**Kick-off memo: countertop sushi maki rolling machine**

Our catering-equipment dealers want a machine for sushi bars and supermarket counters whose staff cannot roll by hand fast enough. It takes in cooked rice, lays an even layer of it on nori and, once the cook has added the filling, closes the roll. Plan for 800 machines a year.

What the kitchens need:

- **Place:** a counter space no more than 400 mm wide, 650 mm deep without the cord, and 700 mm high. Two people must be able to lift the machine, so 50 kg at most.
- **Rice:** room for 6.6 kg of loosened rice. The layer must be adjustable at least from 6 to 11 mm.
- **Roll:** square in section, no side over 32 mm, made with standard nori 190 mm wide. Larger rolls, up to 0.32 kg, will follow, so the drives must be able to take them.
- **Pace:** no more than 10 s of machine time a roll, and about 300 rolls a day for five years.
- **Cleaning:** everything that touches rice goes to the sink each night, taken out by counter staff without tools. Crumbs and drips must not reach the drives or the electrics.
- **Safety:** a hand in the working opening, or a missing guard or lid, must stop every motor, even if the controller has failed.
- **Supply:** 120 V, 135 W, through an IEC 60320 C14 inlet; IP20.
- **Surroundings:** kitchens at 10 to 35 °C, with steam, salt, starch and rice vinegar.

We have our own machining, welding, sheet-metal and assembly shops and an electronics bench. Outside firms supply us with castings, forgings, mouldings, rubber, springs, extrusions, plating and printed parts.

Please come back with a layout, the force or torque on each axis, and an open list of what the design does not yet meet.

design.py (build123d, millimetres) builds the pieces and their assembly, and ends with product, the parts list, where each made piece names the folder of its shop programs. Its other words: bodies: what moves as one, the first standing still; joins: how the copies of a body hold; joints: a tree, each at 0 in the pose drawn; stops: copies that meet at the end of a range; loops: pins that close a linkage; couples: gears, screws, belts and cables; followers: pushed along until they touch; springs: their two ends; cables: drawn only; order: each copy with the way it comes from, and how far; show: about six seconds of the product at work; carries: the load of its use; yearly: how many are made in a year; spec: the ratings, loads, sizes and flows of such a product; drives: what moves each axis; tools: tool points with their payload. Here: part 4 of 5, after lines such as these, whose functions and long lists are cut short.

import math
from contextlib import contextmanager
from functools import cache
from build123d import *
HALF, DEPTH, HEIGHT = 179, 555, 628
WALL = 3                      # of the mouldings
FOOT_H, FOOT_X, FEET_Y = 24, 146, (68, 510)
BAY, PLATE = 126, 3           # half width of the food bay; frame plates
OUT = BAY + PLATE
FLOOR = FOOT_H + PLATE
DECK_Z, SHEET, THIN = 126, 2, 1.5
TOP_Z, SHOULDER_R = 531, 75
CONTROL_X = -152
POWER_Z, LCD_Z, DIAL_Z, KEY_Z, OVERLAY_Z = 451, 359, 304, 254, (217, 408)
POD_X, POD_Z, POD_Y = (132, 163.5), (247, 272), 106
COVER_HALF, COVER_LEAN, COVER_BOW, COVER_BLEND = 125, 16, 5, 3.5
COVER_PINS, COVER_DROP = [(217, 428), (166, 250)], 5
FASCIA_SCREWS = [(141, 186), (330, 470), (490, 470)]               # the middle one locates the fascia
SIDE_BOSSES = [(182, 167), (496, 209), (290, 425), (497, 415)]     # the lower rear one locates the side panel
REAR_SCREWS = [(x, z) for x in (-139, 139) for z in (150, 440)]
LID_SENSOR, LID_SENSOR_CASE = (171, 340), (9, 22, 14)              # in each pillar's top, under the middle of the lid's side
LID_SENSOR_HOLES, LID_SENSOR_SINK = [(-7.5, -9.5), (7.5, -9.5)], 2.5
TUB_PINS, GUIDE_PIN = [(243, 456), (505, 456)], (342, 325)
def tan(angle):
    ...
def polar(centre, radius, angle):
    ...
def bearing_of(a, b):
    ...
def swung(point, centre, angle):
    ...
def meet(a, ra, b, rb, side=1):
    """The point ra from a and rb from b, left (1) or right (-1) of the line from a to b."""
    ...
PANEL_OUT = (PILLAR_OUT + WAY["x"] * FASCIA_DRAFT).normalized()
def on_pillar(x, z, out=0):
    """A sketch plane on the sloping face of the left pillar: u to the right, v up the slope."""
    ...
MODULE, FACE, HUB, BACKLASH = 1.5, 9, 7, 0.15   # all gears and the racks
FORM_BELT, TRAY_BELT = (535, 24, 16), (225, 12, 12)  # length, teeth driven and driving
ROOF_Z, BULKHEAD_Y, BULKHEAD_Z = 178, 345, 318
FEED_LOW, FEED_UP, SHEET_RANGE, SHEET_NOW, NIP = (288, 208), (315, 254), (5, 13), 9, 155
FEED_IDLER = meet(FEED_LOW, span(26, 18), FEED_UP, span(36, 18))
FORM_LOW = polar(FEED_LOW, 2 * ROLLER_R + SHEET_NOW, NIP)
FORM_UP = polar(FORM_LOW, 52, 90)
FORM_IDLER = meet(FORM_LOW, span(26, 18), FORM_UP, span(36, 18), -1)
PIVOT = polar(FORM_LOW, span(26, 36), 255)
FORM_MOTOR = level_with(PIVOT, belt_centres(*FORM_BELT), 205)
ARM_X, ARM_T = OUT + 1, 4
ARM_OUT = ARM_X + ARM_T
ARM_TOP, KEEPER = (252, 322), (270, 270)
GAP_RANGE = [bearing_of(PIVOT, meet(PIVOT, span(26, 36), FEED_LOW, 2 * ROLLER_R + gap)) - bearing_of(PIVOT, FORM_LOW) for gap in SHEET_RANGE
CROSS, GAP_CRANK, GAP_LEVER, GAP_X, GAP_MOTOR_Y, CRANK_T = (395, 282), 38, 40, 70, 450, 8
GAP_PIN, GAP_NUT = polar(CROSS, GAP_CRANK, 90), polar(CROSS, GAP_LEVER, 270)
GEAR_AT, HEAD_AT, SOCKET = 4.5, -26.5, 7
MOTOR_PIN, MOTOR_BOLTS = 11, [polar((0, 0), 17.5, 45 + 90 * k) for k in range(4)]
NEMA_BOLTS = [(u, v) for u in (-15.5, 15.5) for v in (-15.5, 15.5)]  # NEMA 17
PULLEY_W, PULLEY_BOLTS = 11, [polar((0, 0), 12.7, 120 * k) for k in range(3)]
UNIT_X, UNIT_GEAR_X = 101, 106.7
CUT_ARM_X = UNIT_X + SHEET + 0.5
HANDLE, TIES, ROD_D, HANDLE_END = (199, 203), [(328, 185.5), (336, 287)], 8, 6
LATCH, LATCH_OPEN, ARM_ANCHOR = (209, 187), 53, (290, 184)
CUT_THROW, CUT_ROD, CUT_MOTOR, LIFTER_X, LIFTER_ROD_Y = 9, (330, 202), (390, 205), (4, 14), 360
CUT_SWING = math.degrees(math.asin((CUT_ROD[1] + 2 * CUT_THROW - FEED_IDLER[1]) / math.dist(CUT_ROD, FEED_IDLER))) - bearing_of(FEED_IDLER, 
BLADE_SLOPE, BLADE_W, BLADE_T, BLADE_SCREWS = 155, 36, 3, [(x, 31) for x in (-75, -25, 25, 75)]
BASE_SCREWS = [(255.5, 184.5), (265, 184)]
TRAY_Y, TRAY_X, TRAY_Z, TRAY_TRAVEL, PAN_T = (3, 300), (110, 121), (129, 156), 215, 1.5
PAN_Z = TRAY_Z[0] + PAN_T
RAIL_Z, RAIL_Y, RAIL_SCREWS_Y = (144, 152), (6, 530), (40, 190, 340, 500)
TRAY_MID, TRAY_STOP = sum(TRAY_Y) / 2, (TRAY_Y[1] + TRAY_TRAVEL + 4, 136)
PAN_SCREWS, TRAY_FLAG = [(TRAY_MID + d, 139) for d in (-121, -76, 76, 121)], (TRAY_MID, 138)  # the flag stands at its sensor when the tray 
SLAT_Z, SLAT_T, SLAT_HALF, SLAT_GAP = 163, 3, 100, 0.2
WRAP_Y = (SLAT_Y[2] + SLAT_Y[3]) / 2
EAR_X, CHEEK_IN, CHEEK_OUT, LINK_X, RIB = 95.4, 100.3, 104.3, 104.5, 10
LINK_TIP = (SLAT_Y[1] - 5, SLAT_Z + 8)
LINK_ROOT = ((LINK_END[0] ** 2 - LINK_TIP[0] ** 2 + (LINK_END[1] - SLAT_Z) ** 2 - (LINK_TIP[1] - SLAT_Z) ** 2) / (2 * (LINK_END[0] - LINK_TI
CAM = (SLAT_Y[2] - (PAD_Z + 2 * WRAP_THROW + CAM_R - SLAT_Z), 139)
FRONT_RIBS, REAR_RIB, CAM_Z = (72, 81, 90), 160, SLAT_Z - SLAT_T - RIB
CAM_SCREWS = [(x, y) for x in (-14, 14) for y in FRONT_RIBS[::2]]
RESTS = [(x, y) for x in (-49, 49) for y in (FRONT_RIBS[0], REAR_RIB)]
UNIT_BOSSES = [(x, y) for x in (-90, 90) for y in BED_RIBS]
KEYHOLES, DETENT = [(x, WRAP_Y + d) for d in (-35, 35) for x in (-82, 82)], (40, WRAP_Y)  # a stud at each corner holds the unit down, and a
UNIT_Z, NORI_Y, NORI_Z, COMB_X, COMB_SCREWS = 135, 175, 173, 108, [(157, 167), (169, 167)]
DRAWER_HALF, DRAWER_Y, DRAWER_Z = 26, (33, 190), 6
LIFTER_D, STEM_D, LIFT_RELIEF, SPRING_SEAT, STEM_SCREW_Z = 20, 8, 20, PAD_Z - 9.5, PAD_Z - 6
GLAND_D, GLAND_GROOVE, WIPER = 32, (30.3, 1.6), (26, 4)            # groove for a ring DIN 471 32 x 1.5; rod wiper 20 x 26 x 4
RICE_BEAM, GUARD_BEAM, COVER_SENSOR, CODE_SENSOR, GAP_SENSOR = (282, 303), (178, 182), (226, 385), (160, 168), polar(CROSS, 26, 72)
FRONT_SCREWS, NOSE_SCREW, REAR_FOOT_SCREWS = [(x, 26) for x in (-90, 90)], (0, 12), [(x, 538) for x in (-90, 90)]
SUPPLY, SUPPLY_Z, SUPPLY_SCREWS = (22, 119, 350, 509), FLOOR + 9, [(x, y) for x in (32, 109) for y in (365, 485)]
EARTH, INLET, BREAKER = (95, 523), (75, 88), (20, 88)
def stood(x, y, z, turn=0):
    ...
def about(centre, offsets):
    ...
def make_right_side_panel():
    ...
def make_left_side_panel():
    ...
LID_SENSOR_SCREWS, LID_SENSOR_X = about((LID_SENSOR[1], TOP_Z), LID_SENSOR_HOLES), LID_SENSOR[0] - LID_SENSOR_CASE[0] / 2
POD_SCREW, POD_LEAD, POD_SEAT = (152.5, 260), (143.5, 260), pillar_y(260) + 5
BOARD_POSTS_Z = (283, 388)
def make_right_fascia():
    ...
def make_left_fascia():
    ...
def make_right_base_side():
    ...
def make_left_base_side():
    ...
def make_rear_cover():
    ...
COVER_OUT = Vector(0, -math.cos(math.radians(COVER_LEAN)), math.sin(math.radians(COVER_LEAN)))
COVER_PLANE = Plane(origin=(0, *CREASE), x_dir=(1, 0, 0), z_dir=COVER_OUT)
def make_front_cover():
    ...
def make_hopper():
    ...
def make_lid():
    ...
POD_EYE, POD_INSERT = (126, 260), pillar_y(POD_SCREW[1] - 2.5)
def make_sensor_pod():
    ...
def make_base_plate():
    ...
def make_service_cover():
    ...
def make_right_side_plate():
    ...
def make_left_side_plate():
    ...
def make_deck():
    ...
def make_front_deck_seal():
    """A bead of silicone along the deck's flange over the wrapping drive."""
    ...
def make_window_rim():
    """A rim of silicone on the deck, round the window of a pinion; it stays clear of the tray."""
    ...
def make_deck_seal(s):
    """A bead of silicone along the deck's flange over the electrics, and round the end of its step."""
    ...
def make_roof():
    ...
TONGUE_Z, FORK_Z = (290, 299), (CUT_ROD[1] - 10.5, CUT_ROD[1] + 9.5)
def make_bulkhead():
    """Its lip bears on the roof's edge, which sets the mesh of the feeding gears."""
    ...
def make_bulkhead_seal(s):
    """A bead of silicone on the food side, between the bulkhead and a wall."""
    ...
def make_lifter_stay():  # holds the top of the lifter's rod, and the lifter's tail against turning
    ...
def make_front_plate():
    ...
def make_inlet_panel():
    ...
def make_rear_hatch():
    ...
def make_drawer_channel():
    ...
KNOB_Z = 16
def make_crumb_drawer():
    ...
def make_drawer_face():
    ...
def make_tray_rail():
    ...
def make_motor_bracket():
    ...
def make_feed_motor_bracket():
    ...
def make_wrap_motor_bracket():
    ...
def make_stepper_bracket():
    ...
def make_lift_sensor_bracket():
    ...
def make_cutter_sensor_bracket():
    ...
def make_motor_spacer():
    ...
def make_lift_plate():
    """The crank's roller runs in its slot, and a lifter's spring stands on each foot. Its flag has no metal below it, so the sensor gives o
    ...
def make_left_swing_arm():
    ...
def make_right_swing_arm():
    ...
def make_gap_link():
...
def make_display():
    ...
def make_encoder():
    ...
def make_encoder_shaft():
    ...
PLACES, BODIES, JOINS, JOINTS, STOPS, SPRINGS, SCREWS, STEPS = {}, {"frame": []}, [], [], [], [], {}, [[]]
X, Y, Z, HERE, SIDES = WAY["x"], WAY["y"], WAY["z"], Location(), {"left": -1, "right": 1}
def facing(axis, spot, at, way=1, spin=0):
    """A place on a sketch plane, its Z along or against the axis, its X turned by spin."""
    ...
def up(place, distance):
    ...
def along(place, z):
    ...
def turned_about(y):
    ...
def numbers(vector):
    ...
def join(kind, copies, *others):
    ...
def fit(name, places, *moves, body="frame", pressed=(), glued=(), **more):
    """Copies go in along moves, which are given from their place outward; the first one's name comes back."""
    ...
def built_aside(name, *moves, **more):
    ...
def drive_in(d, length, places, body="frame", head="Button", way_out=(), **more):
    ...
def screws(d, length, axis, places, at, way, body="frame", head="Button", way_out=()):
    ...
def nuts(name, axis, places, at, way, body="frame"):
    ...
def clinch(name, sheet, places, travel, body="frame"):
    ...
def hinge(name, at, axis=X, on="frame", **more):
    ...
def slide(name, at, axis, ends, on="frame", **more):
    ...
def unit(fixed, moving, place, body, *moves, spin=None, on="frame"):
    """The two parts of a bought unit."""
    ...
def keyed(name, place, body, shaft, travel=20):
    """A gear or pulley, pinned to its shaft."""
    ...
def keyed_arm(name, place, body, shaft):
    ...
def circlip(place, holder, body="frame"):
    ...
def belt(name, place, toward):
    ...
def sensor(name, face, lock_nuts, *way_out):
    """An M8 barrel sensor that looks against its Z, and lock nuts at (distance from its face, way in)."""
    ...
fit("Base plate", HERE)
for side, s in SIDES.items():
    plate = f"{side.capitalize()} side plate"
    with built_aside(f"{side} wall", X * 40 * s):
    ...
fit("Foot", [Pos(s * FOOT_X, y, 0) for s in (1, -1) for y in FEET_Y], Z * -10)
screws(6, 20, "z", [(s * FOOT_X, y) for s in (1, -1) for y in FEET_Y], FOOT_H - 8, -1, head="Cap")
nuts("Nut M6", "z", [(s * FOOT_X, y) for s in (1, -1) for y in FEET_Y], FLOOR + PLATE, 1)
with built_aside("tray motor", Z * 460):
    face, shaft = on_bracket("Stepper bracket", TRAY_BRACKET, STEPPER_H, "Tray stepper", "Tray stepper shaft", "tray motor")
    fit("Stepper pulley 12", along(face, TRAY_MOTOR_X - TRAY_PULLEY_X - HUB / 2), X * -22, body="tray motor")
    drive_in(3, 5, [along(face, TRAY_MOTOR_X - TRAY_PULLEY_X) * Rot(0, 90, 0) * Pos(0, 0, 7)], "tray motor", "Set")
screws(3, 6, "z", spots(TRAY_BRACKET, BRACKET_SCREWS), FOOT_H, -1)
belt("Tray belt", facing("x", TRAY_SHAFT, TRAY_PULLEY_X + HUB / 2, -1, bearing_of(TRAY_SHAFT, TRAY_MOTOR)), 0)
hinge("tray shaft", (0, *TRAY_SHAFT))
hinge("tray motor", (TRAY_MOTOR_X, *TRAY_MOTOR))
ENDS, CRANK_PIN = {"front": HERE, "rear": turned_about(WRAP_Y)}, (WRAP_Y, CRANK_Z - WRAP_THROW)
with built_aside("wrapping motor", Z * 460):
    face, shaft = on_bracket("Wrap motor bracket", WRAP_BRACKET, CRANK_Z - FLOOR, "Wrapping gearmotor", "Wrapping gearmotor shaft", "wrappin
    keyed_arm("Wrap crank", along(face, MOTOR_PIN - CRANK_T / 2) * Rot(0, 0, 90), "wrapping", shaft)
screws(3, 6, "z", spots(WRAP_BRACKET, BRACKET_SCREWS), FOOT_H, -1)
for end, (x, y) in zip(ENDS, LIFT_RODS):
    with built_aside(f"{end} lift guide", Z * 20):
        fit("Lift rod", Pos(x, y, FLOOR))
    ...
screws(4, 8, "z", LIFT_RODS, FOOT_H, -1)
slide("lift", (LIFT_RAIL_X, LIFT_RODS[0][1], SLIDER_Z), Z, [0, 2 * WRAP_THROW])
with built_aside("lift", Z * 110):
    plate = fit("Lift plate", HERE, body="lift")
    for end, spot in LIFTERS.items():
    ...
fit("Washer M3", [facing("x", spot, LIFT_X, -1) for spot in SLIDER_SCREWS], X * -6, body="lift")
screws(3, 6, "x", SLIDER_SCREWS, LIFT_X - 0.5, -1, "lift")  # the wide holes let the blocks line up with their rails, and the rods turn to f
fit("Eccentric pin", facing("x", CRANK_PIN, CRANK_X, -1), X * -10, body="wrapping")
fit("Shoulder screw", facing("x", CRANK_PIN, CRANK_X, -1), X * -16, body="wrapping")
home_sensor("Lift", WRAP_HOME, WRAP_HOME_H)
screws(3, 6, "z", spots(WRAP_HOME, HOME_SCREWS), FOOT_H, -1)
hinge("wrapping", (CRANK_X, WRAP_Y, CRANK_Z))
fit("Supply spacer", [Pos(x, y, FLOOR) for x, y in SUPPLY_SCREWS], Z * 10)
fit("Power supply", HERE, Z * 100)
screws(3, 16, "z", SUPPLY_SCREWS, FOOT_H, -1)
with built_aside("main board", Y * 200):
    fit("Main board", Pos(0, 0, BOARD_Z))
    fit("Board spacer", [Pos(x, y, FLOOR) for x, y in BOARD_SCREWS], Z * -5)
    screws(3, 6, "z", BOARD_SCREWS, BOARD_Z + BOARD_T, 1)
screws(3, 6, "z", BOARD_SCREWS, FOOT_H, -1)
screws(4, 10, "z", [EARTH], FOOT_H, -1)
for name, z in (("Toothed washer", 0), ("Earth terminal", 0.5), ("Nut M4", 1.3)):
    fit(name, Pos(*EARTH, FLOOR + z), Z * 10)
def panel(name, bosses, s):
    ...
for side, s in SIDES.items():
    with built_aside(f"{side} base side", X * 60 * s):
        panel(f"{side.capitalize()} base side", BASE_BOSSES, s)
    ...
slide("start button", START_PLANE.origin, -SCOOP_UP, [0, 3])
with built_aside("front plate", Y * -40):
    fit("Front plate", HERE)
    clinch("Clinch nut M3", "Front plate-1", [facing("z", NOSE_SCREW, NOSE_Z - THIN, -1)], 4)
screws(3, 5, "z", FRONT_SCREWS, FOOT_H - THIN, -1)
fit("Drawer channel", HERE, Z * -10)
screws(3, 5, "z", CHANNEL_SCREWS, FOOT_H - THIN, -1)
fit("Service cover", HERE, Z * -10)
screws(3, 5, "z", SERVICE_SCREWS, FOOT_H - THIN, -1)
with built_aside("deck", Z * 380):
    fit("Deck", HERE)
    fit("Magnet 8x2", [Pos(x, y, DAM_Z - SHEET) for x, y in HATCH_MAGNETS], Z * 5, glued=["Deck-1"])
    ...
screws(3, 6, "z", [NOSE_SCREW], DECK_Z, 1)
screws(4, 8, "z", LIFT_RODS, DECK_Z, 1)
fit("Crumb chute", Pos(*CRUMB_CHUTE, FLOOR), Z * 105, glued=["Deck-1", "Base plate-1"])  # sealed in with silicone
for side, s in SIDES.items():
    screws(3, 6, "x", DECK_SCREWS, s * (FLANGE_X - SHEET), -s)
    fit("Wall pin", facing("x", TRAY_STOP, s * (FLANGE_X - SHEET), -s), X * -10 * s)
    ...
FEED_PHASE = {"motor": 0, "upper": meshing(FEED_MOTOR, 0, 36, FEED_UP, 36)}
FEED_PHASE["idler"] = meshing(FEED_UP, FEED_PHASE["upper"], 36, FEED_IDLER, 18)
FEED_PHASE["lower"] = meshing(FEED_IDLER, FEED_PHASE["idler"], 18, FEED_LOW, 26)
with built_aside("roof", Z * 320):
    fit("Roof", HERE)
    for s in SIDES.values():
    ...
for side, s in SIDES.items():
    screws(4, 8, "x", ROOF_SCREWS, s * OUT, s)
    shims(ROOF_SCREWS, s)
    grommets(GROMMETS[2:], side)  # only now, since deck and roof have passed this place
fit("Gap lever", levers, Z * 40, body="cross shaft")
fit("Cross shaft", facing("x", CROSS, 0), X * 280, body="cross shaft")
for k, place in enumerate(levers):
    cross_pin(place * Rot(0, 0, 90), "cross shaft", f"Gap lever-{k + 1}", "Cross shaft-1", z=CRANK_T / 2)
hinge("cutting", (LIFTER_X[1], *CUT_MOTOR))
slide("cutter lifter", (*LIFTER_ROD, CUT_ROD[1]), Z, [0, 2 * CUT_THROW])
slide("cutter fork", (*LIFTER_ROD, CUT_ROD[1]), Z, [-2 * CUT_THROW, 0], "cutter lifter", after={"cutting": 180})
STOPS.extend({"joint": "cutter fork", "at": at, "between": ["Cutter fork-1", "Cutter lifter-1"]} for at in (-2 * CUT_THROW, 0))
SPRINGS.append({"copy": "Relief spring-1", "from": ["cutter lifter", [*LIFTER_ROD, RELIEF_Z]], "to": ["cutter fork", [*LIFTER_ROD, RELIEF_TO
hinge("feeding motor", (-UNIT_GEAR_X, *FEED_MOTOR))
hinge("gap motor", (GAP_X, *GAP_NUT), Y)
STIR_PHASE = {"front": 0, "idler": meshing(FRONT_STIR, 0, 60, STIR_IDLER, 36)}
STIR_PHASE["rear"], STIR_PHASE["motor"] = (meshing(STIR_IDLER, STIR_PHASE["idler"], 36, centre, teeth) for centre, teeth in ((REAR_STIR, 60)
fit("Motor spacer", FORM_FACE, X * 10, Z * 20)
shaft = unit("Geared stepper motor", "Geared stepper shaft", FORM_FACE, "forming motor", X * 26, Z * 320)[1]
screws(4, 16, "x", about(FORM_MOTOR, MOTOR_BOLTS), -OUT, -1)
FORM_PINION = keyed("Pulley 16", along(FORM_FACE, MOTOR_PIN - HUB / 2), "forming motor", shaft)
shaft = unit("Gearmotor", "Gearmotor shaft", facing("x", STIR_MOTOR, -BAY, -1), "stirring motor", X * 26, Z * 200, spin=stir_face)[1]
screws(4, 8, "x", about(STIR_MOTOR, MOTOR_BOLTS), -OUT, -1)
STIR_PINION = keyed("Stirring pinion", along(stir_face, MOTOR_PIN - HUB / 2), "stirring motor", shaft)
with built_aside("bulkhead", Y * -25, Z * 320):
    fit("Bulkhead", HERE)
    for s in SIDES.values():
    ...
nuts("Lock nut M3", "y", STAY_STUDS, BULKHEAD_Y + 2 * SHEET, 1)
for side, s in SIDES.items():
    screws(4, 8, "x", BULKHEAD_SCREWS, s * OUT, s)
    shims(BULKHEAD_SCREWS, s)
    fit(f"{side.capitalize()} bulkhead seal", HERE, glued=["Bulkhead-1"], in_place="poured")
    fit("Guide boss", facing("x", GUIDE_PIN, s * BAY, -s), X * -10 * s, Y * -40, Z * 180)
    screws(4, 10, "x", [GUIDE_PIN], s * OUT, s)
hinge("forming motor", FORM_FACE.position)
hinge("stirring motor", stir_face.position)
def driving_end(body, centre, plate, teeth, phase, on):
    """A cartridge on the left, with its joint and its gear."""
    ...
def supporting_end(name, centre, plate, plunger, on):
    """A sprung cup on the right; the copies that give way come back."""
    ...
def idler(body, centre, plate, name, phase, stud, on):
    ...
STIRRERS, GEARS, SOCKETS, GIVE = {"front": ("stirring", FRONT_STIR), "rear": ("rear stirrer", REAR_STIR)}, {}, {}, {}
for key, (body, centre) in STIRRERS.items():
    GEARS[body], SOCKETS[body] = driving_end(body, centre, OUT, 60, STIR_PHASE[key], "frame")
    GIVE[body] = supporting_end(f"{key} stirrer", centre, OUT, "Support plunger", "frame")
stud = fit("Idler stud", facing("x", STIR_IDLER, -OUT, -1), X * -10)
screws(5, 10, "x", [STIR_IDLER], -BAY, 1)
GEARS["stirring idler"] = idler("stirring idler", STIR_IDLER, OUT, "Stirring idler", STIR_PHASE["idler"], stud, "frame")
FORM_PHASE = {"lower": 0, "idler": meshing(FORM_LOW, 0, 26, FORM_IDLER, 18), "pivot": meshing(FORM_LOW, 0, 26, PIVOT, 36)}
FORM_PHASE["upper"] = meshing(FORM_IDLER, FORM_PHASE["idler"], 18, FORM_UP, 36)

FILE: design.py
FORMERS = {"lower": ("forming", FORM_LOW, 26, "Small plunger"), "upper": ("upper forming roller", FORM_UP, 36, "Support plunger")}
ARM_ROD = math.dist(ARM_TOP, GAP_PIN)
CROSS_RANGE = [bearing_of(CROSS, meet(swung(ARM_TOP, PIVOT, a), ARM_ROD, CROSS, GAP_CRANK)) - 90 for a in GAP_RANGE]
GAP_TRAVEL, PIVOT_SCREWS = [GAP_LEVER * tan(a) for a in CROSS_RANGE], {}
for side, s in SIDES.items():
    arm, pivot = f"{side} arm", f"{side.capitalize()} pivot stud"
    fit(pivot, facing("x", PIVOT, s * OUT, s), X * 10 * s)
    PIVOT_SCREWS[side] = screws(5, 10, "x", [PIVOT], s * BAY, -s)
    with built_aside(arm, X * 32 * s):
        plate = fit(f"{side.capitalize()} swing arm", HERE, body=arm)
        fit("Bush", facing("x", PIVOT, s * ARM_X, s), X * -8 * s, body=arm, pressed=[plate])
        if side == "left":
            stud = fit("Idler stud", facing("x", FORM_IDLER, -ARM_OUT, -1), X * -10, body=arm)
            screws(5, 12, "x", [FORM_IDLER], -ARM_X, 1, arm, "Countersunk")
    keeper = fit("Arm keeper", facing("x", KEEPER, s * OUT, s), X * 10 * s)
    screws(4, 10, "x", [KEEPER], s * BAY, -s, head="Countersunk")
    for key, (body, centre, teeth, cup) in FORMERS.items():
        if side == "left":
            GEARS[body], SOCKETS[body] = driving_end(body, centre, ARM_OUT, teeth, FORM_PHASE[key], arm)
        else:
            GIVE[body] = supporting_end(f"{key} roller", centre, ARM_OUT, cup, arm)
    if side == "left":
        GEARS["forming idler"] = idler("forming idler", FORM_IDLER, ARM_OUT, "Gear 18", FORM_PHASE["idler"], stud, arm)
        seat = facing("x", PIVOT, -ARM_OUT - GEAR_AT, -1, FORM_PHASE["pivot"])
        with built_aside("pivot wheel", X * -26):
            fit("Pivot gear", seat, body="pivot wheel")
            fit("Pivot pulley 24", along(seat, HUB - PULLEY_W), X * 14, body="pivot wheel")
            drive_in(3, 16, [seat * Pos(u, v, HUB + FACE) for u, v in PULLEY_BOLTS], "pivot wheel")
        belt("Forming belt", facing("x", PIVOT, PULLEY_W - ARM_OUT - GEAR_AT, -1, bearing_of(PIVOT, FORM_MOTOR)), 0)
    circlip(facing("x", PIVOT, s * (OUT + STUD_LENGTHS["pivot" if side == "left" else "arm"]), s, 90), pivot + "-1")
    crank_face = CRANK_IN + CRANK_T
    keyed_arm("Gap crank", facing("x", CROSS, s * CRANK_IN, s, 90), "cross shaft", "Cross shaft-1")
    fit("Link sleeve", facing("x", ARM_TOP, s * ARM_OUT, s), X * 10 * s, body=arm)
    fit("Gap link", facing("x", GAP_PIN, s * (crank_face + 0.3), s, bearing_of(GAP_PIN, ARM_TOP)), X * 30 * s, body=f"{side} gap link")
    for spot, length, body in ((GAP_PIN, 10, "cross shaft"), (ARM_TOP, 12, arm)):
        fit("Pivot bush", facing("x", spot, s * crank_face, s), X * 6 * s, body=body)
        screws(4, length, "x", [spot], s * (crank_face + BUSH_L), s, body)
    JOINTS.insert(0, {"name": arm, "type": "hinge", "on": "frame", "moves": arm, "at": numbers((s * ARM_X, *PIVOT)), "axis": numbers(X), "range": numbers(GAP_RANGE)})
    STOPS.extend({"joint": arm, "at": round(at, 4), "between": [plate, keeper]} for at in GAP_RANGE)
hinge("pivot wheel", (-ARM_OUT, *PIVOT), on="left arm")
slide("gap", (GAP_X, *GAP_NUT), Y, numbers(GAP_TRAVEL))
hinge("cross shaft", (0, *CROSS), range=numbers(CROSS_RANGE))
for side, s in SIDES.items():
    hinge(f"{side} gap link", (s * crank_face, *GAP_PIN), on="cross shaft")

# sensors in the bay's walls
for name, spot, s, face in (("Beam sensor", RICE_BEAM, -1, BAY), ("Beam sensor", RICE_BEAM, 1, BAY), ("Guard emitter", GUARD_BEAM, -1, BAY), ("Beam sensor", GUARD_BEAM, 1, BAY),
                            ("Cover switch", COVER_SENSOR, 1, BAY), ("Optical sensor", CODE_SENSOR, 1, COMB_X + 5), ("Proximity sensor", TRAY_FLAG, 1, TRAY_X[1] + 1)):
    sensor(name, facing("x", spot, s * face, s), [(OUT - face, 1)])
sensor("Proximity sensor", facing("x", GAP_SENSOR, OUT + 0.3, -1), [(PLATE + 0.3, 1)], Y * 200)

# fascias with the controls, wall pins, side panels and rear cover
PANEL = on_pillar(CONTROL_X, DIAL_Z).location
BOARD_FACE = along(PANEL, -WALL - BOARD_POST)
posts = [BOARD_FACE * Pos(0, up_pillar(z), 0) for z in BOARD_POSTS_Z]


def lid_sensor(s):
    fit("Lid sensor", stood(s * LID_SENSOR[0], LID_SENSOR[1], TOP_Z, 90 - 90 * s), X * 15 * s)
    screws(2.9, 13, "x", LID_SENSOR_SCREWS, s * (LID_SENSOR_X + LID_SENSOR_CASE[0] - LID_SENSOR_SINK), s, head="Tapping")


with built_aside("left fascia", Z * 380):
    fit("Left fascia", HERE)
    lid_sensor(-1)
    fit("Board spacer", posts, PANEL_OUT * -10)
    drive_in(3, 6, [along(post, BOARD_POST + WALL) for post in posts], head="Countersunk")
    with built_aside("panel board", PANEL_OUT * -26):
        fit("Panel board", along(BOARD_FACE, -BOARD_T))
        fit("Display", BOARD_FACE * Pos(0, up_pillar(LCD_Z), 0), PANEL_OUT * 10)
        unit("Encoder", "Encoder shaft", BOARD_FACE, "dial", PANEL_OUT * 10)
        join("solder", ["Display-1", "Encoder-1"], "Panel board-1")
    drive_in(3, 6, [along(post, -BOARD_T) * Rot(180, 0, 0) for post in posts])
    fit("Overlay", PANEL, PANEL_OUT * 15, glued=["Left fascia-1"])
    fit("Supply key", PANEL * Pos(0, up_pillar(KEY_Z), OVERLAY_T), PANEL_OUT * 5, glued=["Overlay-1"])
    fit("Dial", along(PANEL, 1), PANEL_OUT * 14, body="dial")
    drive_in(3, 8, [along(PANEL, 1 + DIAL_SCREW) * Rot(90, 0, 0) * Pos(0, 0, 11)], "dial", "Set")
    fit("Power key", on_pillar(CONTROL_X, POWER_Z).location, PANEL_OUT * 26)
    fit("Power key nut", on_pillar(CONTROL_X, POWER_Z, -WALL - 3).location, PANEL_OUT * -20)
hinge("dial", PANEL.position, PANEL_OUT)  # it also pushes in by 0.5
with built_aside("right fascia", Z * 380):
    fit("Right fascia", HERE)
    lid_sensor(1)
    with built_aside("sensor pod", Y * -20):
        fit("Sensor pod", HERE)
        fit("Guard receiver", facing("x", POD_EYE, POD_X[0] + 3, -1), X * 3, Y * 45, glued=["Sensor pod-1"])
        fit("Insert M4", facing("y", POD_SCREW, POD_INSERT), Y * 10, pressed=["Sensor pod-1"])
    screws(4, 12, "y", [POD_SCREW], POD_SEAT, 1)
for side, s in SIDES.items():
    screws(3, 6, "x", FASCIA_SCREWS, s * (OUT + WALL), s)
    for places, at, length in ((COVER_PINS + TUB_PINS[:1], OUT + WALL, 12), (TUB_PINS[1:], OUT, 10)):
        fit("Wall pin", [facing("x", spot, s * BAY, -s) for spot in places], X * -10 * s)
        screws(4, length, "x", places, s * at, s)
    with built_aside(f"{side} side panel", X * 60 * s):
        panel(f"{side.capitalize()} side panel", SIDE_BOSSES, s)
    for spot in SIDE_BOSSES:
        screws(4, 8, "x", [spot], s * BAY, -s, way_out=[Y * 70 if spot[1] < BULKHEAD_Z and spot[0] > BULKHEAD_Y else Z * 320])
# every lead ends in a keyed plug; they are plugged into the main board from the back, and then the inlet panel closes it
with built_aside("inlet panel", Y * 50):
    fit("Inlet panel", HERE)
    for name, spot, half in (("Mains inlet", INLET, 18), ("Circuit breaker", BREAKER, 14)):
        fit(name, facing("y", spot, DEPTH, 1, 180), Y * 35)
        screws(3, 8, "y", about(spot, [(-half, 0), (half, 0)]), DEPTH + 2, 1)
        nuts("Lock nut M3", "y", about(spot, [(-half, 0), (half, 0)]), DEPTH - THIN, -1)
screws(3, 5, "z", REAR_FOOT_SCREWS, FOOT_H - THIN, -1)
fit("Rear cover", HERE, Y * 60)
screws(3, 12, "y", REAR_SCREWS, DEPTH, 1)
join("magnet", fit("Rear hatch", HERE, Y * 30), "Magnet 8x2-1", "Magnet 8x2-2")

# crumb drawer, tray and wrapping unit
with built_aside("drawer", Y * -200):
    fit("Crumb drawer", HERE, body="drawer")
    clinch("Stud M3x8", "Crumb drawer-1", [facing("y", (0, KNOB_Z), DRAWER_Y[0] + THIN, -1)], -10, "drawer")
    fit("Drawer face", HERE, Y * -10, body="drawer")
    fit("Drawer knob", facing("y", (0, KNOB_Z), DRAWER_Y[0] - THIN, -1), Y * -10, body="drawer")
slide("drawer", (0, DRAWER_Y[0], KNOB_Z), -Y, [0, DRAWER_Y[1] - DRAWER_Y[0]], comes_out=True)
with built_aside("tray", Y * -310):
    fit("Tray pan", HERE, body="tray")
    for s, place in ((1, HERE), (-1, turned_about(TRAY_MID))):
        rack = fit("Tray side", place, X * 10 * s, body="tray")
        fit("Dowel 6x10", facing("x", TRAY_FLAG, s * TRAY_X[1], -s), X * 12 * s, body="tray", pressed=[rack])  # the flag
        screws(2.9, 9.5, "x", PAN_SCREWS, s * (TRAY_X[0] - PAN_T), -s, "tray", "Tapping")
    fit("Unit stud", [Pos(x, y, PAN_Z) for x, y in [*KEYHOLES, DETENT]], Z * 10, body="tray")
    screws(3, 8, "z", [*KEYHOLES, DETENT], TRAY_Z[0], -1, "tray")
slide("tray", (0, TRAY_MID, RAIL_Z[1]), Y, [0, TRAY_TRAVEL], comes_out=True)


def hinge_pins(name, spot, at, holder, body):
    for s in SIDES.values():
        fit(name, facing("x", spot, s * at, s), X * 10 * s, body=body, pressed=[holder])


with built_aside("wrapping unit", X * -5, Z * 40, Y * -200):
    fit("Wrapping plate", HERE, body="tray")
    clinch("Standoff M3x15", "Wrapping plate-1", [Pos(x, y, UNIT_Z) for x, y in RESTS], -18, "tray")
    fit("Code comb", HERE, X * 10, body="tray")
    screws(3, 8, "x", COMB_SCREWS, COMB_X + SHEET, 1, "tray")
    nuts("Lock nut M3", "x", COMB_SCREWS, COMB_X - THIN, -1, "tray")
    with built_aside("slats", Z * 50):
        fit("Bed slat", HERE, body="tray")
        for turn in ENDS.values():
            join("stake", fit("Sheet guide", turn * Pos(GUIDE_PEG_X, WRAP_Y, SLAT_Z), Z * 8, body="tray"), "Bed slat-1")
        for (end, turn), spot, s in zip(ENDS.items(), HINGES[1:], (-1, 1)):
            body = f"{end} slat"
            with built_aside(body, Y * 20 * s, Z * 50):
                leaf = fit(body.capitalize(), HERE, body=body)
                cheeks = fit("Cam bracket", turn, Z * -10, body=body)
                drive_in(2.9, 9.5, [turn * facing("z", p, CAM_Z - THIN, -1) for p in CAM_SCREWS], body, "Tapping")
                fit("Cam roller", turn * facing("x", CAM, 0), Z * -15, body=body)
                fit("Dowel 5x45", turn * facing("x", CAM, -22.5), X * 46, body=body, pressed=[cheeks])
            hinge_pins("Headed pin", spot, CHEEK_OUT + 0.4, leaf, body)
            hinge(body, (0, *spot), X * s, "tray", range=[0, 90])
        fit("Top slat", HERE, Y * -20, body="top slat")
        hinge_pins("Hinge pin", HINGES[0], EAR_X + 0.5, "Front slat-1", "front slat")
        hinge("top slat", (0, *HINGES[0]), -X, "front slat", range=[0, 90])
        for side, s in SIDES.items():
            fit("Slat link", facing("x", LINK_ROOT, s * LINK_X, s, bearing_of(LINK_ROOT, LINK_TIP)), X * 10 * s, body=f"{side} slat link")
            for spot, holder, body in ((LINK_ROOT, "Bed slat-1", "tray"), (LINK_TIP, "Top slat-1", "top slat")):
                fit("Link pin", facing("x", spot, s * (LINK_X + SHEET + 0.2), s), X * 8 * s, body=body, pressed=[holder])
            hinge(f"{side} slat link", (s * LINK_X, *LINK_ROOT), -X, "tray")
    screws(2.9, 9.5, "z", UNIT_BOSSES, UNIT_Z, -1, "tray", "Tapping")
join("rests", "Bed slat-1", "Tray pan-1")
join("snap", "Wrapping plate-1", "Unit stud-5")

# cutter unit with the feeding rollers
FEEDERS = {"upper": ("feeding", FEED_UP, 36), "lower": ("lower feeding roller", FEED_LOW, 26)}
with built_aside("cutter unit", Y * -12, Z * 340, turn={"at": [0, BULKHEAD_Y + 1, TONGUE_Z[1]], "axis": numbers(-X), "angle": 1.5}):
    for side, s in SIDES.items():
        with built_aside(f"{side} cutter plate", X * 30 * s):
            plate = fit("Cutter plate", Pos(0 if s > 0 else -2 * UNIT_X - SHEET, 0, 0))
            fit("Bush", [facing("x", centre, s * UNIT_X, s) for centre in (FEED_UP, FEED_LOW)], X * -8 * s, pressed=[plate])
            if side == "right":
                fit("Spring anchor", facing("x", ARM_ANCHOR, UNIT_X + SHEET), X * 10)
                nuts("Lock nut M3", "x", [ARM_ANCHOR], UNIT_X, -1)
        if side == "left":
            fit("Tie rod", [facing("x", spot, -UNIT_X) for spot in TIES], X * 10)
            fit("Handle rod", facing("x", HANDLE, 0), X * 30)
            fit("Cutter base", HERE, X * 10)
        screws(3, 8, "x", TIES, s * (UNIT_X + SHEET), s)
        screws(2.9, 9.5, "x", BASE_SCREWS, s * (UNIT_X + SHEET), s, head="Tapping")
        for key, (body, centre, teeth) in FEEDERS.items() if side == "left" else ():
            place = facing("x", centre, 0, 1, FEED_PHASE[key])
            with built_aside(body, X * 30):
                SOCKETS[body] = fit("Feeding shaft", place, body=body)
                fit(f"{key.capitalize()} roller", place, X * -220, body=body, pressed=[SOCKETS[body]])
            hinge(body, (0, *centre))
    with built_aside("cutter arm", Vector(0, *polar((0, 0), 90, 125))):
        fit("Cutter arm", HERE, body="cutter arm")
        clinch("Clinch nut M3", "Cutter arm-1", [BLADE_PLANE.location * Pos(u, v, WEB_Z + SHEET) for u, v in BLADE_SCREWS], 4, "cutter arm")
        fit("Cutter blade", BLADE_PLANE.location, BLADE_PLANE.z_dir * -10, body="cutter arm")
        drive_in(3, 6, [BLADE_PLANE.location * Pos(u, v, -WEB_Z) * Rot(180, 0, 0) for u, v in BLADE_SCREWS], "cutter arm")
    fit("Cutter rod", facing("x", CUT_ROD, -CUT_ARM_X), Y * 20, body="cutter arm")
    screws(3, 8, "x", [CUT_ROD], -CUT_ARM_X - SHEET, -1, "cutter arm")
    fit("Spring anchor", facing("x", CUT_ROD, CUT_ARM_X + SHEET), X * 10, body="cutter arm")
    pull = (ARM_SPRING_ENDS[1] - ARM_SPRING_ENDS[0]).normalized()
    hooks = [sum(ARM_SPRING_ENDS, Vector()) / 2 + pull * way * ARM_SPRING["fitted_length"] / 2 for way in (-1, 1)]
    fit("Arm spring", Plane(hooks[0], z_dir=pull).location, Z * -15)
    SPRINGS.append({"copy": "Arm spring-1", "from": ["frame", numbers(hooks[0])], "to": ["cutter arm", numbers(hooks[1])]})
    for s in SIDES.values():
        fit("Pivot bush", facing("x", FEED_IDLER, s * (UNIT_X + SHEET), s), X * 6 * s)
        screws(4, 12, "x", [FEED_IDLER], s * UNIT_X, -s)
    post = UNIT_X + SHEET + BUSH_L
    nuts("Lock nut M4", "x", [FEED_IDLER], post, 1)
    fit("Feed idler stud", facing("x", FEED_IDLER, -post, -1), X * -10)
    for key, (body, centre, teeth) in FEEDERS.items():
        GEARS[body] = keyed(f"Gear {teeth}", facing("x", centre, -UNIT_GEAR_X, -1, FEED_PHASE[key]), body, SOCKETS[body])
    GEARS["feeding idler"] = fit("Gear 18", facing("x", FEED_IDLER, -UNIT_GEAR_X, -1, FEED_PHASE["idler"]), X * -22, body="feeding idler")
    circlip(facing("x", FEED_IDLER, -post - STUD_LENGTHS["feed"], -1), "Feed idler stud-1")
join("rests", ["Cutter plate-1", "Cutter plate-2"], "Roof-1")
hinge("feeding idler", (-UNIT_GEAR_X, *FEED_IDLER))
hinge("cutter arm", (0, *FEED_IDLER), range=[0, round(CUT_SWING, 4)])
STOPS.append({"joint": "cutter arm", "at": 0, "between": ["Cutter rod-1", "Cutter plate-1"]})
for side, s in SIDES.items():
    latch = f"{side} latch"
    hook = fit("Cutter latch", Pos(s * (BAY - 0.35 - SHEET / 2) - SHEET / 2, 0, 0), X * -10 * s, Vector(0, 1.5, 30), Y * -230, body=latch,
               turn={"at": [0, *LATCH], "axis": numbers(-X), "angle": 40})
    fit("Pivot bush", facing("x", LATCH, s * BAY, -s), X * -6 * s)
    screws(4, 6, "x", [LATCH], s * (BAY - BUSH_L), -s)
    hinge(latch, (s * BAY, *LATCH), -X, range=[0, LATCH_OPEN])
    STOPS.extend({"joint": latch, "at": at, "between": [hook, other]} for at, other in ((0, "Handle rod-1"), (LATCH_OPEN, PIVOT_SCREWS[side])))


def between_joints(body, shaft, centre, plate, phase, way_out):
    """A shaft with its cross pin, which is pushed to the right against its cup and lifted out."""
    place = facing("x", centre, 0, 1, phase)
    with built_aside(body, X * (SOCKET + 0.5), way_out, aside=GIVE[body]):
        core = fit(shaft, place, body=body)
        if shaft == "Stirrer core":
            join("overmould", fit("Stirrer", place, X * 190, body=body), core)
        else:
            fit(f"{shaft.split()[0]} roller", place, X * -210, body=body, pressed=[core])
        pin = along(place, -plate - HEAD_AT - SOCKET / 2) * Rot(0, 90, 0) * Pos(0, 0, -10)
        fit("Dowel 4x20", pin, up(pin, 18), body=body, pressed=[core])


# forming rollers, rice guide, hopper base, stirrers, front cover and hopper
for key, (body, centre, *_) in FORMERS.items():
    between_joints(body, f"{key.capitalize()} forming shaft", centre, ARM_OUT, FORM_PHASE[key], Vector(0, *polar((0, 0), 150, NIP)))
with built_aside("rice guide", Z * 12, Vector(0, *polar((0, 0), 7.2, 40)), Z * 310):
    cheeks = [fit("Guide cheek", HERE)]
    guides = [fit(f"Guide {which}", guide_plane(which).location, X * -12) for which in GUIDE_PLATES]
    cheeks.append(fit("Left guide cheek", HERE, X * -12))
join("snap", guides, *cheeks)
for cheek, boss in zip(cheeks, ("Guide boss-2", "Guide boss-1")):
    join("rests", cheek, boss, "Cutter base-1")


def pins_at(places):
    return [f"Wall pin-{k + 1}" for k, place in enumerate(PLACES["Wall pin"]) if any(math.dist(tuple(place.position)[1:], spot) < 0.1 for spot in places)]


join("rests", fit("Hopper base", HERE, Z * 200), *pins_at(TUB_PINS))
for key, (body, centre) in STIRRERS.items():
    between_joints(body, "Stirrer core", centre, OUT, STIR_PHASE[key], Z * 200)
join("rests", fit("Stirring stopper", HERE, Z * 140), "Hopper base-1")
with built_aside("front cover", COVER_PLANE.y_dir * COVER_DROP, COVER_OUT * 120):
    join("rests", fit("Front cover", HERE), *pins_at(COVER_PINS))
    fit("Magnet 10x3", facing("x", COVER_SENSOR, COVER_HALF - WALL), X * 6, glued=["Front cover-1"])
join("rests", fit("Hopper", HERE, Z * 90), "Stirring stopper-1")
join("rests", fit("Lid", HERE, Z * 20), "Hopper-1")

if __name__ == "__main__":
    assembly = Compound(children=[
        *[place * make_base_plate() for place in PLACES["Base plate"]],  # Base plate
        *[place * make_left_side_plate() for place in PLACES["Left side plate"]],  # Left side plate
        *[place * make_bush() for place in PLACES["Bush"]],  # Bush
        *[place * make_grommet() for place in PLACES["Grommet"]],  # Grommet
        *[place * make_cable_clip() for place in PLACES["Cable clip"]],  # Cable clip
        *[place * make_screw("ISO7380", 5, 12) for place in PLACES["Button screw M5x12"]],  # Button screw M5x12
        *[place * make_nut(5, 8, 4.7) for place in PLACES["Nut M5"]],  # Nut M5
        *[place * make_tray_shaft() for place in PLACES["Tray shaft"]],  # Tray shaft
        *[place * make_pulley(12, 10, 20) for place in PLACES["Pulley 12"]],  # Pulley 12
        *[place * make_pin(3, 20) for place in PLACES["Spring pin 3x20"]],  # Spring pin 3x20

        *[place * make_gear_26() for place in PLACES["Gear 26"]],  # Gear 26
        *[place * make_spacer() for place in PLACES["Spacer"]],  # Spacer
        *[place * make_right_side_plate() for place in PLACES["Right side plate"]],  # Right side plate
        *[place * make_foot() for place in PLACES["Foot"]],  # Foot
        *[place * make_screw("ISO4762", 6, 20) for place in PLACES["Cap screw M6x20"]],  # Cap screw M6x20
        *[place * make_nut(6, 10, 5.2) for place in PLACES["Nut M6"]],  # Nut M6
        *[place * make_stepper_bracket() for place in PLACES["Stepper bracket"]],  # Stepper bracket
        *[place * make_stepper(5) for place in PLACES["Tray stepper"]],  # Tray stepper
        *[place * make_stepper_shaft() for place in PLACES["Tray stepper shaft"]],  # Tray stepper shaft
        *[place * make_screw("ISO7380", 3, 6) for place in PLACES["Button screw M3x6"]],  # Button screw M3x6
        *[place * make_pulley(12, 5, 14) for place in PLACES["Stepper pulley 12"]],  # Stepper pulley 12
        *[place * make_screw("ISO4026", 3, 5) for place in PLACES["Set screw M3x5"]],  # Set screw M3x5
        *[place * make_belt(*TRAY_BELT) for place in PLACES["Tray belt"]],  # Tray belt
        *[place * make_wrap_motor_bracket() for place in PLACES["Wrap motor bracket"]],  # Wrap motor bracket
        *[place * make_gearmotor(85, False) for place in PLACES["Wrapping gearmotor"]],  # Wrapping gearmotor
        *[place * make_motor_shaft(15) for place in PLACES["Wrapping gearmotor shaft"]],  # Wrapping gearmotor shaft
        *[place * make_cartridge() for place in PLACES["Cartridge"]],  # Cartridge
        *[place * make_ring(14.4, 22, 6) for place in PLACES["Bearing outer ring"]],  # Bearing outer ring
        *[place * make_ring(10, 13.8, 6) for place in PLACES["Bearing inner ring"]],  # Bearing inner ring
        *[place * make_screw("ISO7380", 3, 8) for place in PLACES["Button screw M3x8"]],  # Button screw M3x8
        *[place * make_motor_bracket() for place in PLACES["Motor bracket"]],  # Motor bracket
        *[place * make_gearmotor(110, False) for place in PLACES["Gearmotor"]],  # Gearmotor
        *[place * make_motor_shaft(23.5) for place in PLACES["Gearmotor shaft"]],  # Gearmotor shaft
        *[place * make_screw("ISO7380", 4, 8) for place in PLACES["Button screw M4x8"]],  # Button screw M4x8
        *[place * make_pulley(16, 10, 20) for place in PLACES["Pulley 16"]],  # Pulley 16
        *[place * make_lift_rod() for place in PLACES["Lift rod"]],  # Lift rod
        *[place * make_lift_rail() for place in PLACES["Lift rail"]],  # Lift rail
        *[place * make_screw("ISO4762", 3, 8) for place in PLACES["Cap screw M3x8"]],  # Cap screw M3x8
        *[place * make_ring(3.2, 7, 0.5) for place in PLACES["Washer M3"]],  # Washer M3
        *[place * make_screw("ISO7380", 4, 10) for place in PLACES["Button screw M4x10"]],  # Button screw M4x10
        *[place * make_wrap_crank() for place in PLACES["Wrap crank"]],  # Wrap crank
        *[place * make_lift_plate() for place in PLACES["Lift plate"]],  # Lift plate
        *[place * make_lift_spring() for place in PLACES["Lift spring"]],  # Lift spring
        *[place * make_wrap_lifter() for place in PLACES["Wrap lifter"]],  # Wrap lifter
        *[place * make_lifter_stem() for place in PLACES["Lifter stem"]],  # Lifter stem
        *[place * make_ring(4.3, 12, 1) for place in PLACES["Large washer M4"]],  # Large washer M4
        *[place * make_pin(10, 3) for place in PLACES["Magnet 10x3"]],  # Magnet 10x3
        *[place * make_linear_bearing() for place in PLACES["Linear bearing"]],  # Linear bearing
        *[place * make_eccentric_pin() for place in PLACES["Eccentric pin"]],  # Eccentric pin
        *[place * make_shoulder_screw() for place in PLACES["Shoulder screw"]],  # Shoulder screw
        *[place * make_lift_sensor_bracket() for place in PLACES["Lift sensor bracket"]],  # Lift sensor bracket
        *[place * make_sensor() for place in PLACES["Proximity sensor"]],  # Proximity sensor
        *[place * make_nut(8, 13, 4) for place in PLACES["Sensor nut"]],  # Sensor nut
        *[place * make_power_supply() for place in PLACES["Power supply"]],  # Power supply
        *[place * make_ring(3.2, 7, SUPPLY_Z - FLOOR) for place in PLACES["Supply spacer"]],  # Supply spacer
        *[place * make_screw("ISO7380", 3, 16) for place in PLACES["Button screw M3x16"]],  # Button screw M3x16
        *[place * make_main_board() for place in PLACES["Main board"]],  # Main board
        *[place * make_nut(3, 5.5, BOARD_POST) for place in PLACES["Board spacer"]],  # Board spacer
        *[place * make_ring(4.3, 8, 0.5) for place in PLACES["Toothed washer"]],  # Toothed washer
        *[place * make_ring(4.3, 9, 0.8) for place in PLACES["Earth terminal"]],  # Earth terminal
        *[place * make_nut(4, 7, 3.2) for place in PLACES["Nut M4"]],  # Nut M4
        *[place * make_left_base_side() for place in PLACES["Left base side"]],  # Left base side
        *[place * make_ring(4, 5, 6, -6) for place in PLACES["Insert M4"]],  # Insert M4
        *[place * make_right_base_side() for place in PLACES["Right base side"]],  # Right base side
        *[place * make_start_switch() for place in PLACES["Start switch"]],  # Start switch
        *[place * make_start_button() for place in PLACES["Start button"]],  # Start button
        *[place * make_nut(22, 25, 3) for place in PLACES["Start switch nut"]],  # Start switch nut
        *[place * make_front_plate() for place in PLACES["Front plate"]],  # Front plate
        *[place * make_screw("ISO7380", 3, 5) for place in PLACES["Button screw M3x5"]],  # Button screw M3x5
        *[place * make_inlet_panel() for place in PLACES["Inlet panel"]],  # Inlet panel
        *[place * make_panel_unit(13.5, 18, 28, True) for place in PLACES["Mains inlet"]],  # Mains inlet
        *[place * make_lock_nut(3, 5.5, 2.4, 4) for place in PLACES["Lock nut M3"]],  # Lock nut M3
        *[place * make_panel_unit(8, 14, 30, False) for place in PLACES["Circuit breaker"]],  # Circuit breaker
        *[place * make_drawer_channel() for place in PLACES["Drawer channel"]],  # Drawer channel
        *[place * make_service_cover() for place in PLACES["Service cover"]],  # Service cover
        *[place * make_deck() for place in PLACES["Deck"]],  # Deck
        *[place * make_lifter_gland() for place in PLACES["Lifter gland"]],  # Lifter gland
        *[place * make_retaining_ring() for place in PLACES["Retaining ring"]],  # Retaining ring
        *[place * make_ring(LIFTER_D, *WIPER) for place in PLACES["Rod wiper"]],  # Rod wiper
        *[place * make_crumb_chute() for place in PLACES["Crumb chute"]],  # Crumb chute
        *[place * make_slotted_shim() for place in PLACES["Slotted shim"]],  # Slotted shim
        *[place * make_front_deck_seal() for place in PLACES["Front deck seal"]],  # Front deck seal
        *[place * make_window_rim() for place in PLACES["Window rim"]],  # Window rim
        *[place * make_deck_seal(-1) for place in PLACES["Left deck seal"]],  # Left deck seal
        *[place * make_deck_seal(1) for place in PLACES["Right deck seal"]],  # Right deck seal
        *[place * make_pin(8, 2) for place in PLACES["Magnet 8x2"]],  # Magnet 8x2
        *[place * make_wall_pin() for place in PLACES["Wall pin"]],  # Wall pin
        *[place * make_screw("ISO7380", 4, 12) for place in PLACES["Button screw M4x12"]],  # Button screw M4x12
        *[place * make_tray_rail() for place in PLACES["Tray rail"]],  # Tray rail
        *[place * make_screw("ISO10642", 3, 12) for place in PLACES["Countersunk screw M3x12"]],  # Countersunk screw M3x12
        *[place * make_roof() for place in PLACES["Roof"]],  # Roof
        *[place * make_clinch_nut(4, 7.9, 2) for place in PLACES["Clinch nut M4"]],  # Clinch nut M4
        *[place * make_gearmotor(85, False) for place in PLACES["Cutter gearmotor"]],  # Cutter gearmotor
        *[place * make_motor_shaft(15) for place in PLACES["Cutter gearmotor shaft"]],  # Cutter gearmotor shaft
        *[place * make_cutter_crank() for place in PLACES["Cutter crank"]],  # Cutter crank
        *[place * make_lifter_rod() for place in PLACES["Lifter rod"]],  # Lifter rod
        *[place * make_cutter_lifter() for place in PLACES["Cutter lifter"]],  # Cutter lifter
        *[place * make_cutter_fork() for place in PLACES["Cutter fork"]],  # Cutter fork
        *[place * make_relief_spring() for place in PLACES["Relief spring"]],  # Relief spring
        *[place * make_lifter_stay() for place in PLACES["Lifter stay"]],  # Lifter stay
        *[place * make_pin(5, 20) for place in PLACES["Dowel 5x20"]],  # Dowel 5x20
        *[place * make_cutter_sensor_bracket() for place in PLACES["Cutter sensor bracket"]],  # Cutter sensor bracket
        *[place * make_feed_motor_bracket() for place in PLACES["Feed motor bracket"]],  # Feed motor bracket
        *[place * make_gearmotor(93, True) for place in PLACES["Geared stepper motor"]],  # Geared stepper motor
        *[place * make_motor_shaft(23.5) for place in PLACES["Geared stepper shaft"]],  # Geared stepper shaft
        *[place * make_gear_36() for place in PLACES["Gear 36"]],  # Gear 36
        *[place * make_stepper(8) for place in PLACES["Gap stepper"]],  # Gap stepper
        *[place * make_gap_screw() for place in PLACES["Gap screw"]],  # Gap screw
        *[place * make_gap_nut() for place in PLACES["Gap nut"]],  # Gap nut
        *[place * make_gap_lever() for place in PLACES["Gap lever"]],  # Gap lever
        *[place * make_cross_shaft() for place in PLACES["Cross shaft"]],  # Cross shaft
        *[place * make_motor_spacer() for place in PLACES["Motor spacer"]],  # Motor spacer
        *[place * make_screw("ISO7380", 4, 16) for place in PLACES["Button screw M4x16"]],  # Button screw M4x16
        *[place * make_stirring_pinion() for place in PLACES["Stirring pinion"]],  # Stirring pinion
        *[place * make_bulkhead() for place in PLACES["Bulkhead"]],  # Bulkhead
        *[place * make_bulkhead_seal(-1) for place in PLACES["Left bulkhead seal"]],  # Left bulkhead seal
        *[place * make_bulkhead_seal(1) for place in PLACES["Right bulkhead seal"]],  # Right bulkhead seal
        *[place * make_pin(3, 10) for place in PLACES["Stud M3x10"]],  # Stud M3x10
        *[place * make_heater() for place in PLACES["Heater"]],  # Heater
        *[place * make_guide_boss() for place in PLACES["Guide boss"]],  # Guide boss
        *[place * make_ring(14, 22, 4) for place in PLACES["Shaft seal"]],  # Shaft seal
        *[place * make_driving_joint() for place in PLACES["Driving joint"]],  # Driving joint
        *[place * make_ring(10, 13, 0.5) for place in PLACES["Shim"]],  # Shim
        *[place * make_gear_60() for place in PLACES["Gear 60"]],  # Gear 60
        *[place * make_support_housing() for place in PLACES["Support housing"]],  # Support housing
        *[place * make_plunger_spring() for place in PLACES["Plunger spring"]],  # Plunger spring
        *[place * make_support_plunger() for place in PLACES["Support plunger"]],  # Support plunger
        *[place * make_clip(8, 16, 1) for place in PLACES["Circlip 8"]],  # Circlip 8
        *[place * make_idler_stud() for place in PLACES["Idler stud"]],  # Idler stud
        *[place * make_screw("ISO7380", 5, 10) for place in PLACES["Button screw M5x10"]],  # Button screw M5x10
        *[place * make_stirring_idler() for place in PLACES["Stirring idler"]],  # Stirring idler
        *[place * make_left_pivot_stud() for place in PLACES["Left pivot stud"]],  # Left pivot stud
        *[place * make_left_swing_arm() for place in PLACES["Left swing arm"]],  # Left swing arm
        *[place * make_screw("ISO10642", 5, 12) for place in PLACES["Countersunk screw M5x12"]],  # Countersunk screw M5x12
        *[place * make_arm_keeper() for place in PLACES["Arm keeper"]],  # Arm keeper
        *[place * make_screw("ISO10642", 4, 10) for place in PLACES["Countersunk screw M4x10"]],  # Countersunk screw M4x10
        *[place * make_gear_18() for place in PLACES["Gear 18"]],  # Gear 18
        *[place * make_pivot_gear() for place in PLACES["Pivot gear"]],  # Pivot gear
        *[place * make_pulley(24, PIVOT_HUB[0], 0) for place in PLACES["Pivot pulley 24"]],  # Pivot pulley 24
        *[place * make_belt(*FORM_BELT) for place in PLACES["Forming belt"]],  # Forming belt
        *[place * make_gap_crank() for place in PLACES["Gap crank"]],  # Gap crank
        *[place * make_ring(4.2, 10, 4.5) for place in PLACES["Link sleeve"]],  # Link sleeve
        *[place * make_gap_link() for place in PLACES["Gap link"]],  # Gap link
        *[place * make_pivot_bush() for place in PLACES["Pivot bush"]],  # Pivot bush
        *[place * make_right_pivot_stud() for place in PLACES["Right pivot stud"]],  # Right pivot stud
        *[place * make_right_swing_arm() for place in PLACES["Right swing arm"]],  # Right swing arm
        *[place * make_small_plunger() for place in PLACES["Small plunger"]],  # Small plunger
        *[place * make_sensor() for place in PLACES["Beam sensor"]],  # Beam sensor
        *[place * make_sensor() for place in PLACES["Guard emitter"]],  # Guard emitter
        *[place * make_sensor() for place in PLACES["Cover switch"]],  # Cover switch
        *[place * make_sensor() for place in PLACES["Optical sensor"]],  # Optical sensor
        *[place * make_left_fascia() for place in PLACES["Left fascia"]],  # Left fascia
        *[place * make_screw("ISO10642", 3, 6) for place in PLACES["Countersunk screw M3x6"]],  # Countersunk screw M3x6
        *[place * make_panel_board() for place in PLACES["Panel board"]],  # Panel board
        *[place * make_display() for place in PLACES["Display"]],  # Display
        *[place * make_encoder() for place in PLACES["Encoder"]],  # Encoder
        *[place * make_encoder_shaft() for place in PLACES["Encoder shaft"]],  # Encoder shaft
        *[place * make_overlay() for place in PLACES["Overlay"]],  # Overlay
        *[place * make_pin(26, 0.8) for place in PLACES["Supply key"]],  # Supply key
        *[place * make_dial() for place in PLACES["Dial"]],  # Dial
        *[place * make_screw("ISO4026", 3, 8) for place in PLACES["Set screw M3x8"]],  # Set screw M3x8
        *[place * make_power_key() for place in PLACES["Power key"]],  # Power key
        *[place * make_nut(16, 19, 3) for place in PLACES["Power key nut"]],  # Power key nut
        *[place * make_right_fascia() for place in PLACES["Right fascia"]],  # Right fascia
        *[place * make_sensor_pod() for place in PLACES["Sensor pod"]],  # Sensor pod
        *[place * make_guard_receiver() for place in PLACES["Guard receiver"]],  # Guard receiver
        *[place * make_left_side_panel() for place in PLACES["Left side panel"]],  # Left side panel
        *[place * make_right_side_panel() for place in PLACES["Right side panel"]],  # Right side panel
        *[place * make_rear_cover() for place in PLACES["Rear cover"]],  # Rear cover
        *[place * make_lid_sensor() for place in PLACES["Lid sensor"]],  # Lid sensor
        *[place * make_screw("TAPPING", 2.9, 13) for place in PLACES["Tapping screw 2.9x13"]],  # Tapping screw 2.9x13
        *[place * make_screw("ISO7380", 3, 12) for place in PLACES["Button screw M3x12"]],  # Button screw M3x12
        *[place * make_rear_hatch() for place in PLACES["Rear hatch"]],  # Rear hatch
        *[place * make_crumb_drawer() for place in PLACES["Crumb drawer"]],  # Crumb drawer
        *[place * make_pin(3, 8) for place in PLACES["Stud M3x8"]],  # Stud M3x8
        *[place * make_drawer_face() for place in PLACES["Drawer face"]],  # Drawer face
        *[place * make_drawer_knob() for place in PLACES["Drawer knob"]],  # Drawer knob
        *[place * make_tray_pan() for place in PLACES["Tray pan"]],  # Tray pan
        *[place * make_tray_side() for place in PLACES["Tray side"]],  # Tray side
        *[place * make_pin(6, 10) for place in PLACES["Dowel 6x10"]],  # Dowel 6x10
        *[place * make_screw("TAPPING", 2.9, 9.5) for place in PLACES["Tapping screw 2.9x9.5"]],  # Tapping screw 2.9x9.5
        *[place * make_unit_stud() for place in PLACES["Unit stud"]],  # Unit stud
        *[place * make_wrapping_plate() for place in PLACES["Wrapping plate"]],  # Wrapping plate
        *[place * make_ring(3, 4.2, 15) for place in PLACES["Standoff M3x15"]],  # Standoff M3x15
        *[place * make_code_comb() for place in PLACES["Code comb"]],  # Code comb
        *[place * make_bed_slat() for place in PLACES["Bed slat"]],  # Bed slat
        *[place * make_sheet_guide() for place in PLACES["Sheet guide"]],  # Sheet guide
        *[place * make_front_slat() for place in PLACES["Front slat"]],  # Front slat
        *[place * make_cam_bracket() for place in PLACES["Cam bracket"]],  # Cam bracket
        *[place * make_cam_roller() for place in PLACES["Cam roller"]],  # Cam roller
        *[place * make_pin(5, 45) for place in PLACES["Dowel 5x45"]],  # Dowel 5x45
        *[place * make_pin(3, 8) for place in PLACES["Hinge pin"]],  # Hinge pin
        *[place * make_headed_pin() for place in PLACES["Headed pin"]],  # Headed pin
        *[place * make_rear_slat() for place in PLACES["Rear slat"]],  # Rear slat
        *[place * make_top_slat() for place in PLACES["Top slat"]],  # Top slat
        *[place * make_slat_link() for place in PLACES["Slat link"]],  # Slat link
        *[place * make_link_pin() for place in PLACES["Link pin"]],  # Link pin
        *[place * make_cutter_plate() for place in PLACES["Cutter plate"]],  # Cutter plate
        *[place * make_tie_rod() for place in PLACES["Tie rod"]],  # Tie rod
        *[place * make_handle_rod() for place in PLACES["Handle rod"]],  # Handle rod
        *[place * make_cutter_base() for place in PLACES["Cutter base"]],  # Cutter base
        *[place * make_feeding_shaft() for place in PLACES["Feeding shaft"]],  # Feeding shaft
        *[place * make_upper_roller() for place in PLACES["Upper roller"]],  # Upper roller
        *[place * make_lower_roller() for place in PLACES["Lower roller"]],  # Lower roller
        *[place * make_cutter_arm() for place in PLACES["Cutter arm"]],  # Cutter arm
        *[place * make_clinch_nut(3, 6.3, 1.5) for place in PLACES["Clinch nut M3"]],  # Clinch nut M3
        *[place * make_cutter_blade() for place in PLACES["Cutter blade"]],  # Cutter blade
        *[place * make_cutter_rod() for place in PLACES["Cutter rod"]],  # Cutter rod
        *[place * make_spring_anchor() for place in PLACES["Spring anchor"]],  # Spring anchor
        *[place * make_arm_spring() for place in PLACES["Arm spring"]],  # Arm spring
        *[place * make_lock_nut(4, 7, 3.2, 5) for place in PLACES["Lock nut M4"]],  # Lock nut M4
        *[place * make_feed_idler_stud() for place in PLACES["Feed idler stud"]],  # Feed idler stud
        *[place * make_cutter_latch() for place in PLACES["Cutter latch"]],  # Cutter latch
        *[place * make_screw("ISO7380", 4, 6) for place in PLACES["Button screw M4x6"]],  # Button screw M4x6
        *[place * make_lower_forming_shaft() for place in PLACES["Lower forming shaft"]],  # Lower forming shaft
        *[place * make_pin(4, 20) for place in PLACES["Dowel 4x20"]],  # Dowel 4x20
        *[place * make_upper_forming_shaft() for place in PLACES["Upper forming shaft"]],  # Upper forming shaft
        *[place * make_guide_cheek() for place in PLACES["Guide cheek"]],  # Guide cheek
        *[place * make_left_guide_cheek() for place in PLACES["Left guide cheek"]],  # Left guide cheek
        *[place * make_guide_base() for place in PLACES["Guide base"]],  # Guide base
        *[place * make_guide_top() for place in PLACES["Guide top"]],  # Guide top
        *[place * make_hopper_base() for place in PLACES["Hopper base"]],  # Hopper base
        *[place * make_stirrer_core() for place in PLACES["Stirrer core"]],  # Stirrer core
        *[place * make_stirrer() for place in PLACES["Stirrer"]],  # Stirrer
        *[place * make_stirring_stopper() for place in PLACES["Stirring stopper"]],  # Stirring stopper
        *[place * make_front_cover() for place in PLACES["Front cover"]],  # Front cover
        *[place * make_hopper() for place in PLACES["Hopper"]],  # Hopper
        *[place * make_lid() for place in PLACES["Lid"]],  # Lid
    ])

STAINLESS, DARK, BLACK, GREY = "stainless steel", "#55585b plastic", "#1e1e1f plastic", "#b0b2b2 plastic"
MADE = [
    ("stainless steel 304", STAINLESS, "Base plate, Left side plate, Right side plate, Deck, Roof, Bulkhead, Front plate, Inlet panel, Drawer channel, Crumb drawer, Drawer face, Tray rail, Motor bracket, Feed motor bracket, "
     "Stepper bracket, Lift sensor bracket, Cutter sensor bracket, Lifter stay, Service cover, Wrap motor bracket, Lift plate, Crumb chute, Left swing arm, Right swing arm, Gap link, Wrap crank, Cutter crank, Gap crank, Gap lever, Cutter plate, Cutter arm, Cutter latch, Tray pan, Cam bracket, Wrapping plate"),
    ("stainless steel 303", STAINLESS, "Driving joint, Upper forming shaft, Lower forming shaft, Stirrer core, Feeding shaft, Tray shaft, Cross shaft, Lift rod, Wrap lifter, Lifter stem, Idler stud, Feed idler stud, Left pivot stud, "
     "Right pivot stud, Pivot bush, Arm keeper, Tie rod, Handle rod, Cutter rod, Lifter rod, Wall pin, Guide boss, Link pin, Headed pin, Unit stud, Drawer knob"),
    ("stainless steel 430", STAINLESS, "Rear hatch"),
    ("stainless steel 420", STAINLESS, "Cam roller"),
    ("stainless steel 304", STAINLESS, "Plunger spring, Arm spring"),
    ("spring steel", "steel", "Relief spring, Lift spring"),
    ("aluminium 6061-T6", "aluminium", "Cartridge, Support housing, Motor spacer"),
    ("phosphor bronze", "bronze", "Eccentric pin, Gap nut, Stirring idler"),
    ("steel C45", "blackened steel", "Stirring pinion, Gear 60"),
    ("acetal (POM)", "white plastic", "Support plunger, Small plunger, Bush, Spacer, Lifter gland, Cutter lifter, Cutter fork, Cutter blade, Cutter base, Sheet guide, Stirrer"),
    ("acetal (POM)", "#2f62b5 plastic", "Gear 18, Gear 26, Gear 36, Pivot gear"),
    ("acetal (POM)", BLACK, "Tray side, Code comb, Slat link, Dial"),
    ("acetal (POM)", "#4d524c plastic", "Top slat, Front slat, Bed slat, Rear slat"),
    ("HDPE", "white plastic", "Upper roller, Lower roller"),
    ("PP", GREY, "Hopper, Lid"),
    ("PP", "white plastic", "Hopper base, Guide base, Guide top"),
    ("PP", "#3f9d63 plastic", "Stirring stopper, Guide cheek, Left guide cheek"),
    ("ABS", DARK, "Left side panel, Right side panel, Left base side, Right base side, Rear cover"),
    ("ABS", BLACK, "Left fascia, Right fascia"),
    ("ABS", "#bcbebe plastic", "Front cover"),
    ("ABS", "#e4e4e2 plastic", "Sensor pod"),
    ("PET", BLACK, "Overlay"),
    ("FR4", "green plastic", "Main board, Panel board"),
]


def made(name, material, finish):
    return {"folder": name.lower().replace(" ", "_"), "material": material, "finish": finish, **({"set": True} if name == "Sheet guide" else {})}


def bought(name, material, finish, grams, threads=()):
    return {"bought": name, "material": material, "finish": finish, "grams": grams, **({"threads": list(threads)} if threads else {})}


def thread(d, start, end, pitch=None, male=False):
    return {"male": male, "d": d, "pitch": pitch or PITCH[d], "from": numbers(start), "to": numbers(end)}


def motor(case, shaft, name, grams, nema=False, screw=()):
    holes = [thread(3, (u, v, 0), (u, v, -5.5)) for u, v in NEMA_BOLTS] if nema else [thread(4, (u, v, 0), (u, v, -9)) for u, v in MOTOR_BOLTS]
    return {case: bought(name, "steel", "#3a3b3d paint", grams[0], holes), shaft: bought(name, "steel", "steel", grams[1], screw)}


def pulley(teeth, bore, grams, threads=()):
    return bought(f"timing pulley HTD 5M, {teeth} teeth, for a 9 mm belt, bore {bore}", "aluminium", "aluminium", grams, threads)


BARREL = [thread(8, (0, 0, 0), (0, 0, 26), 1, True)]
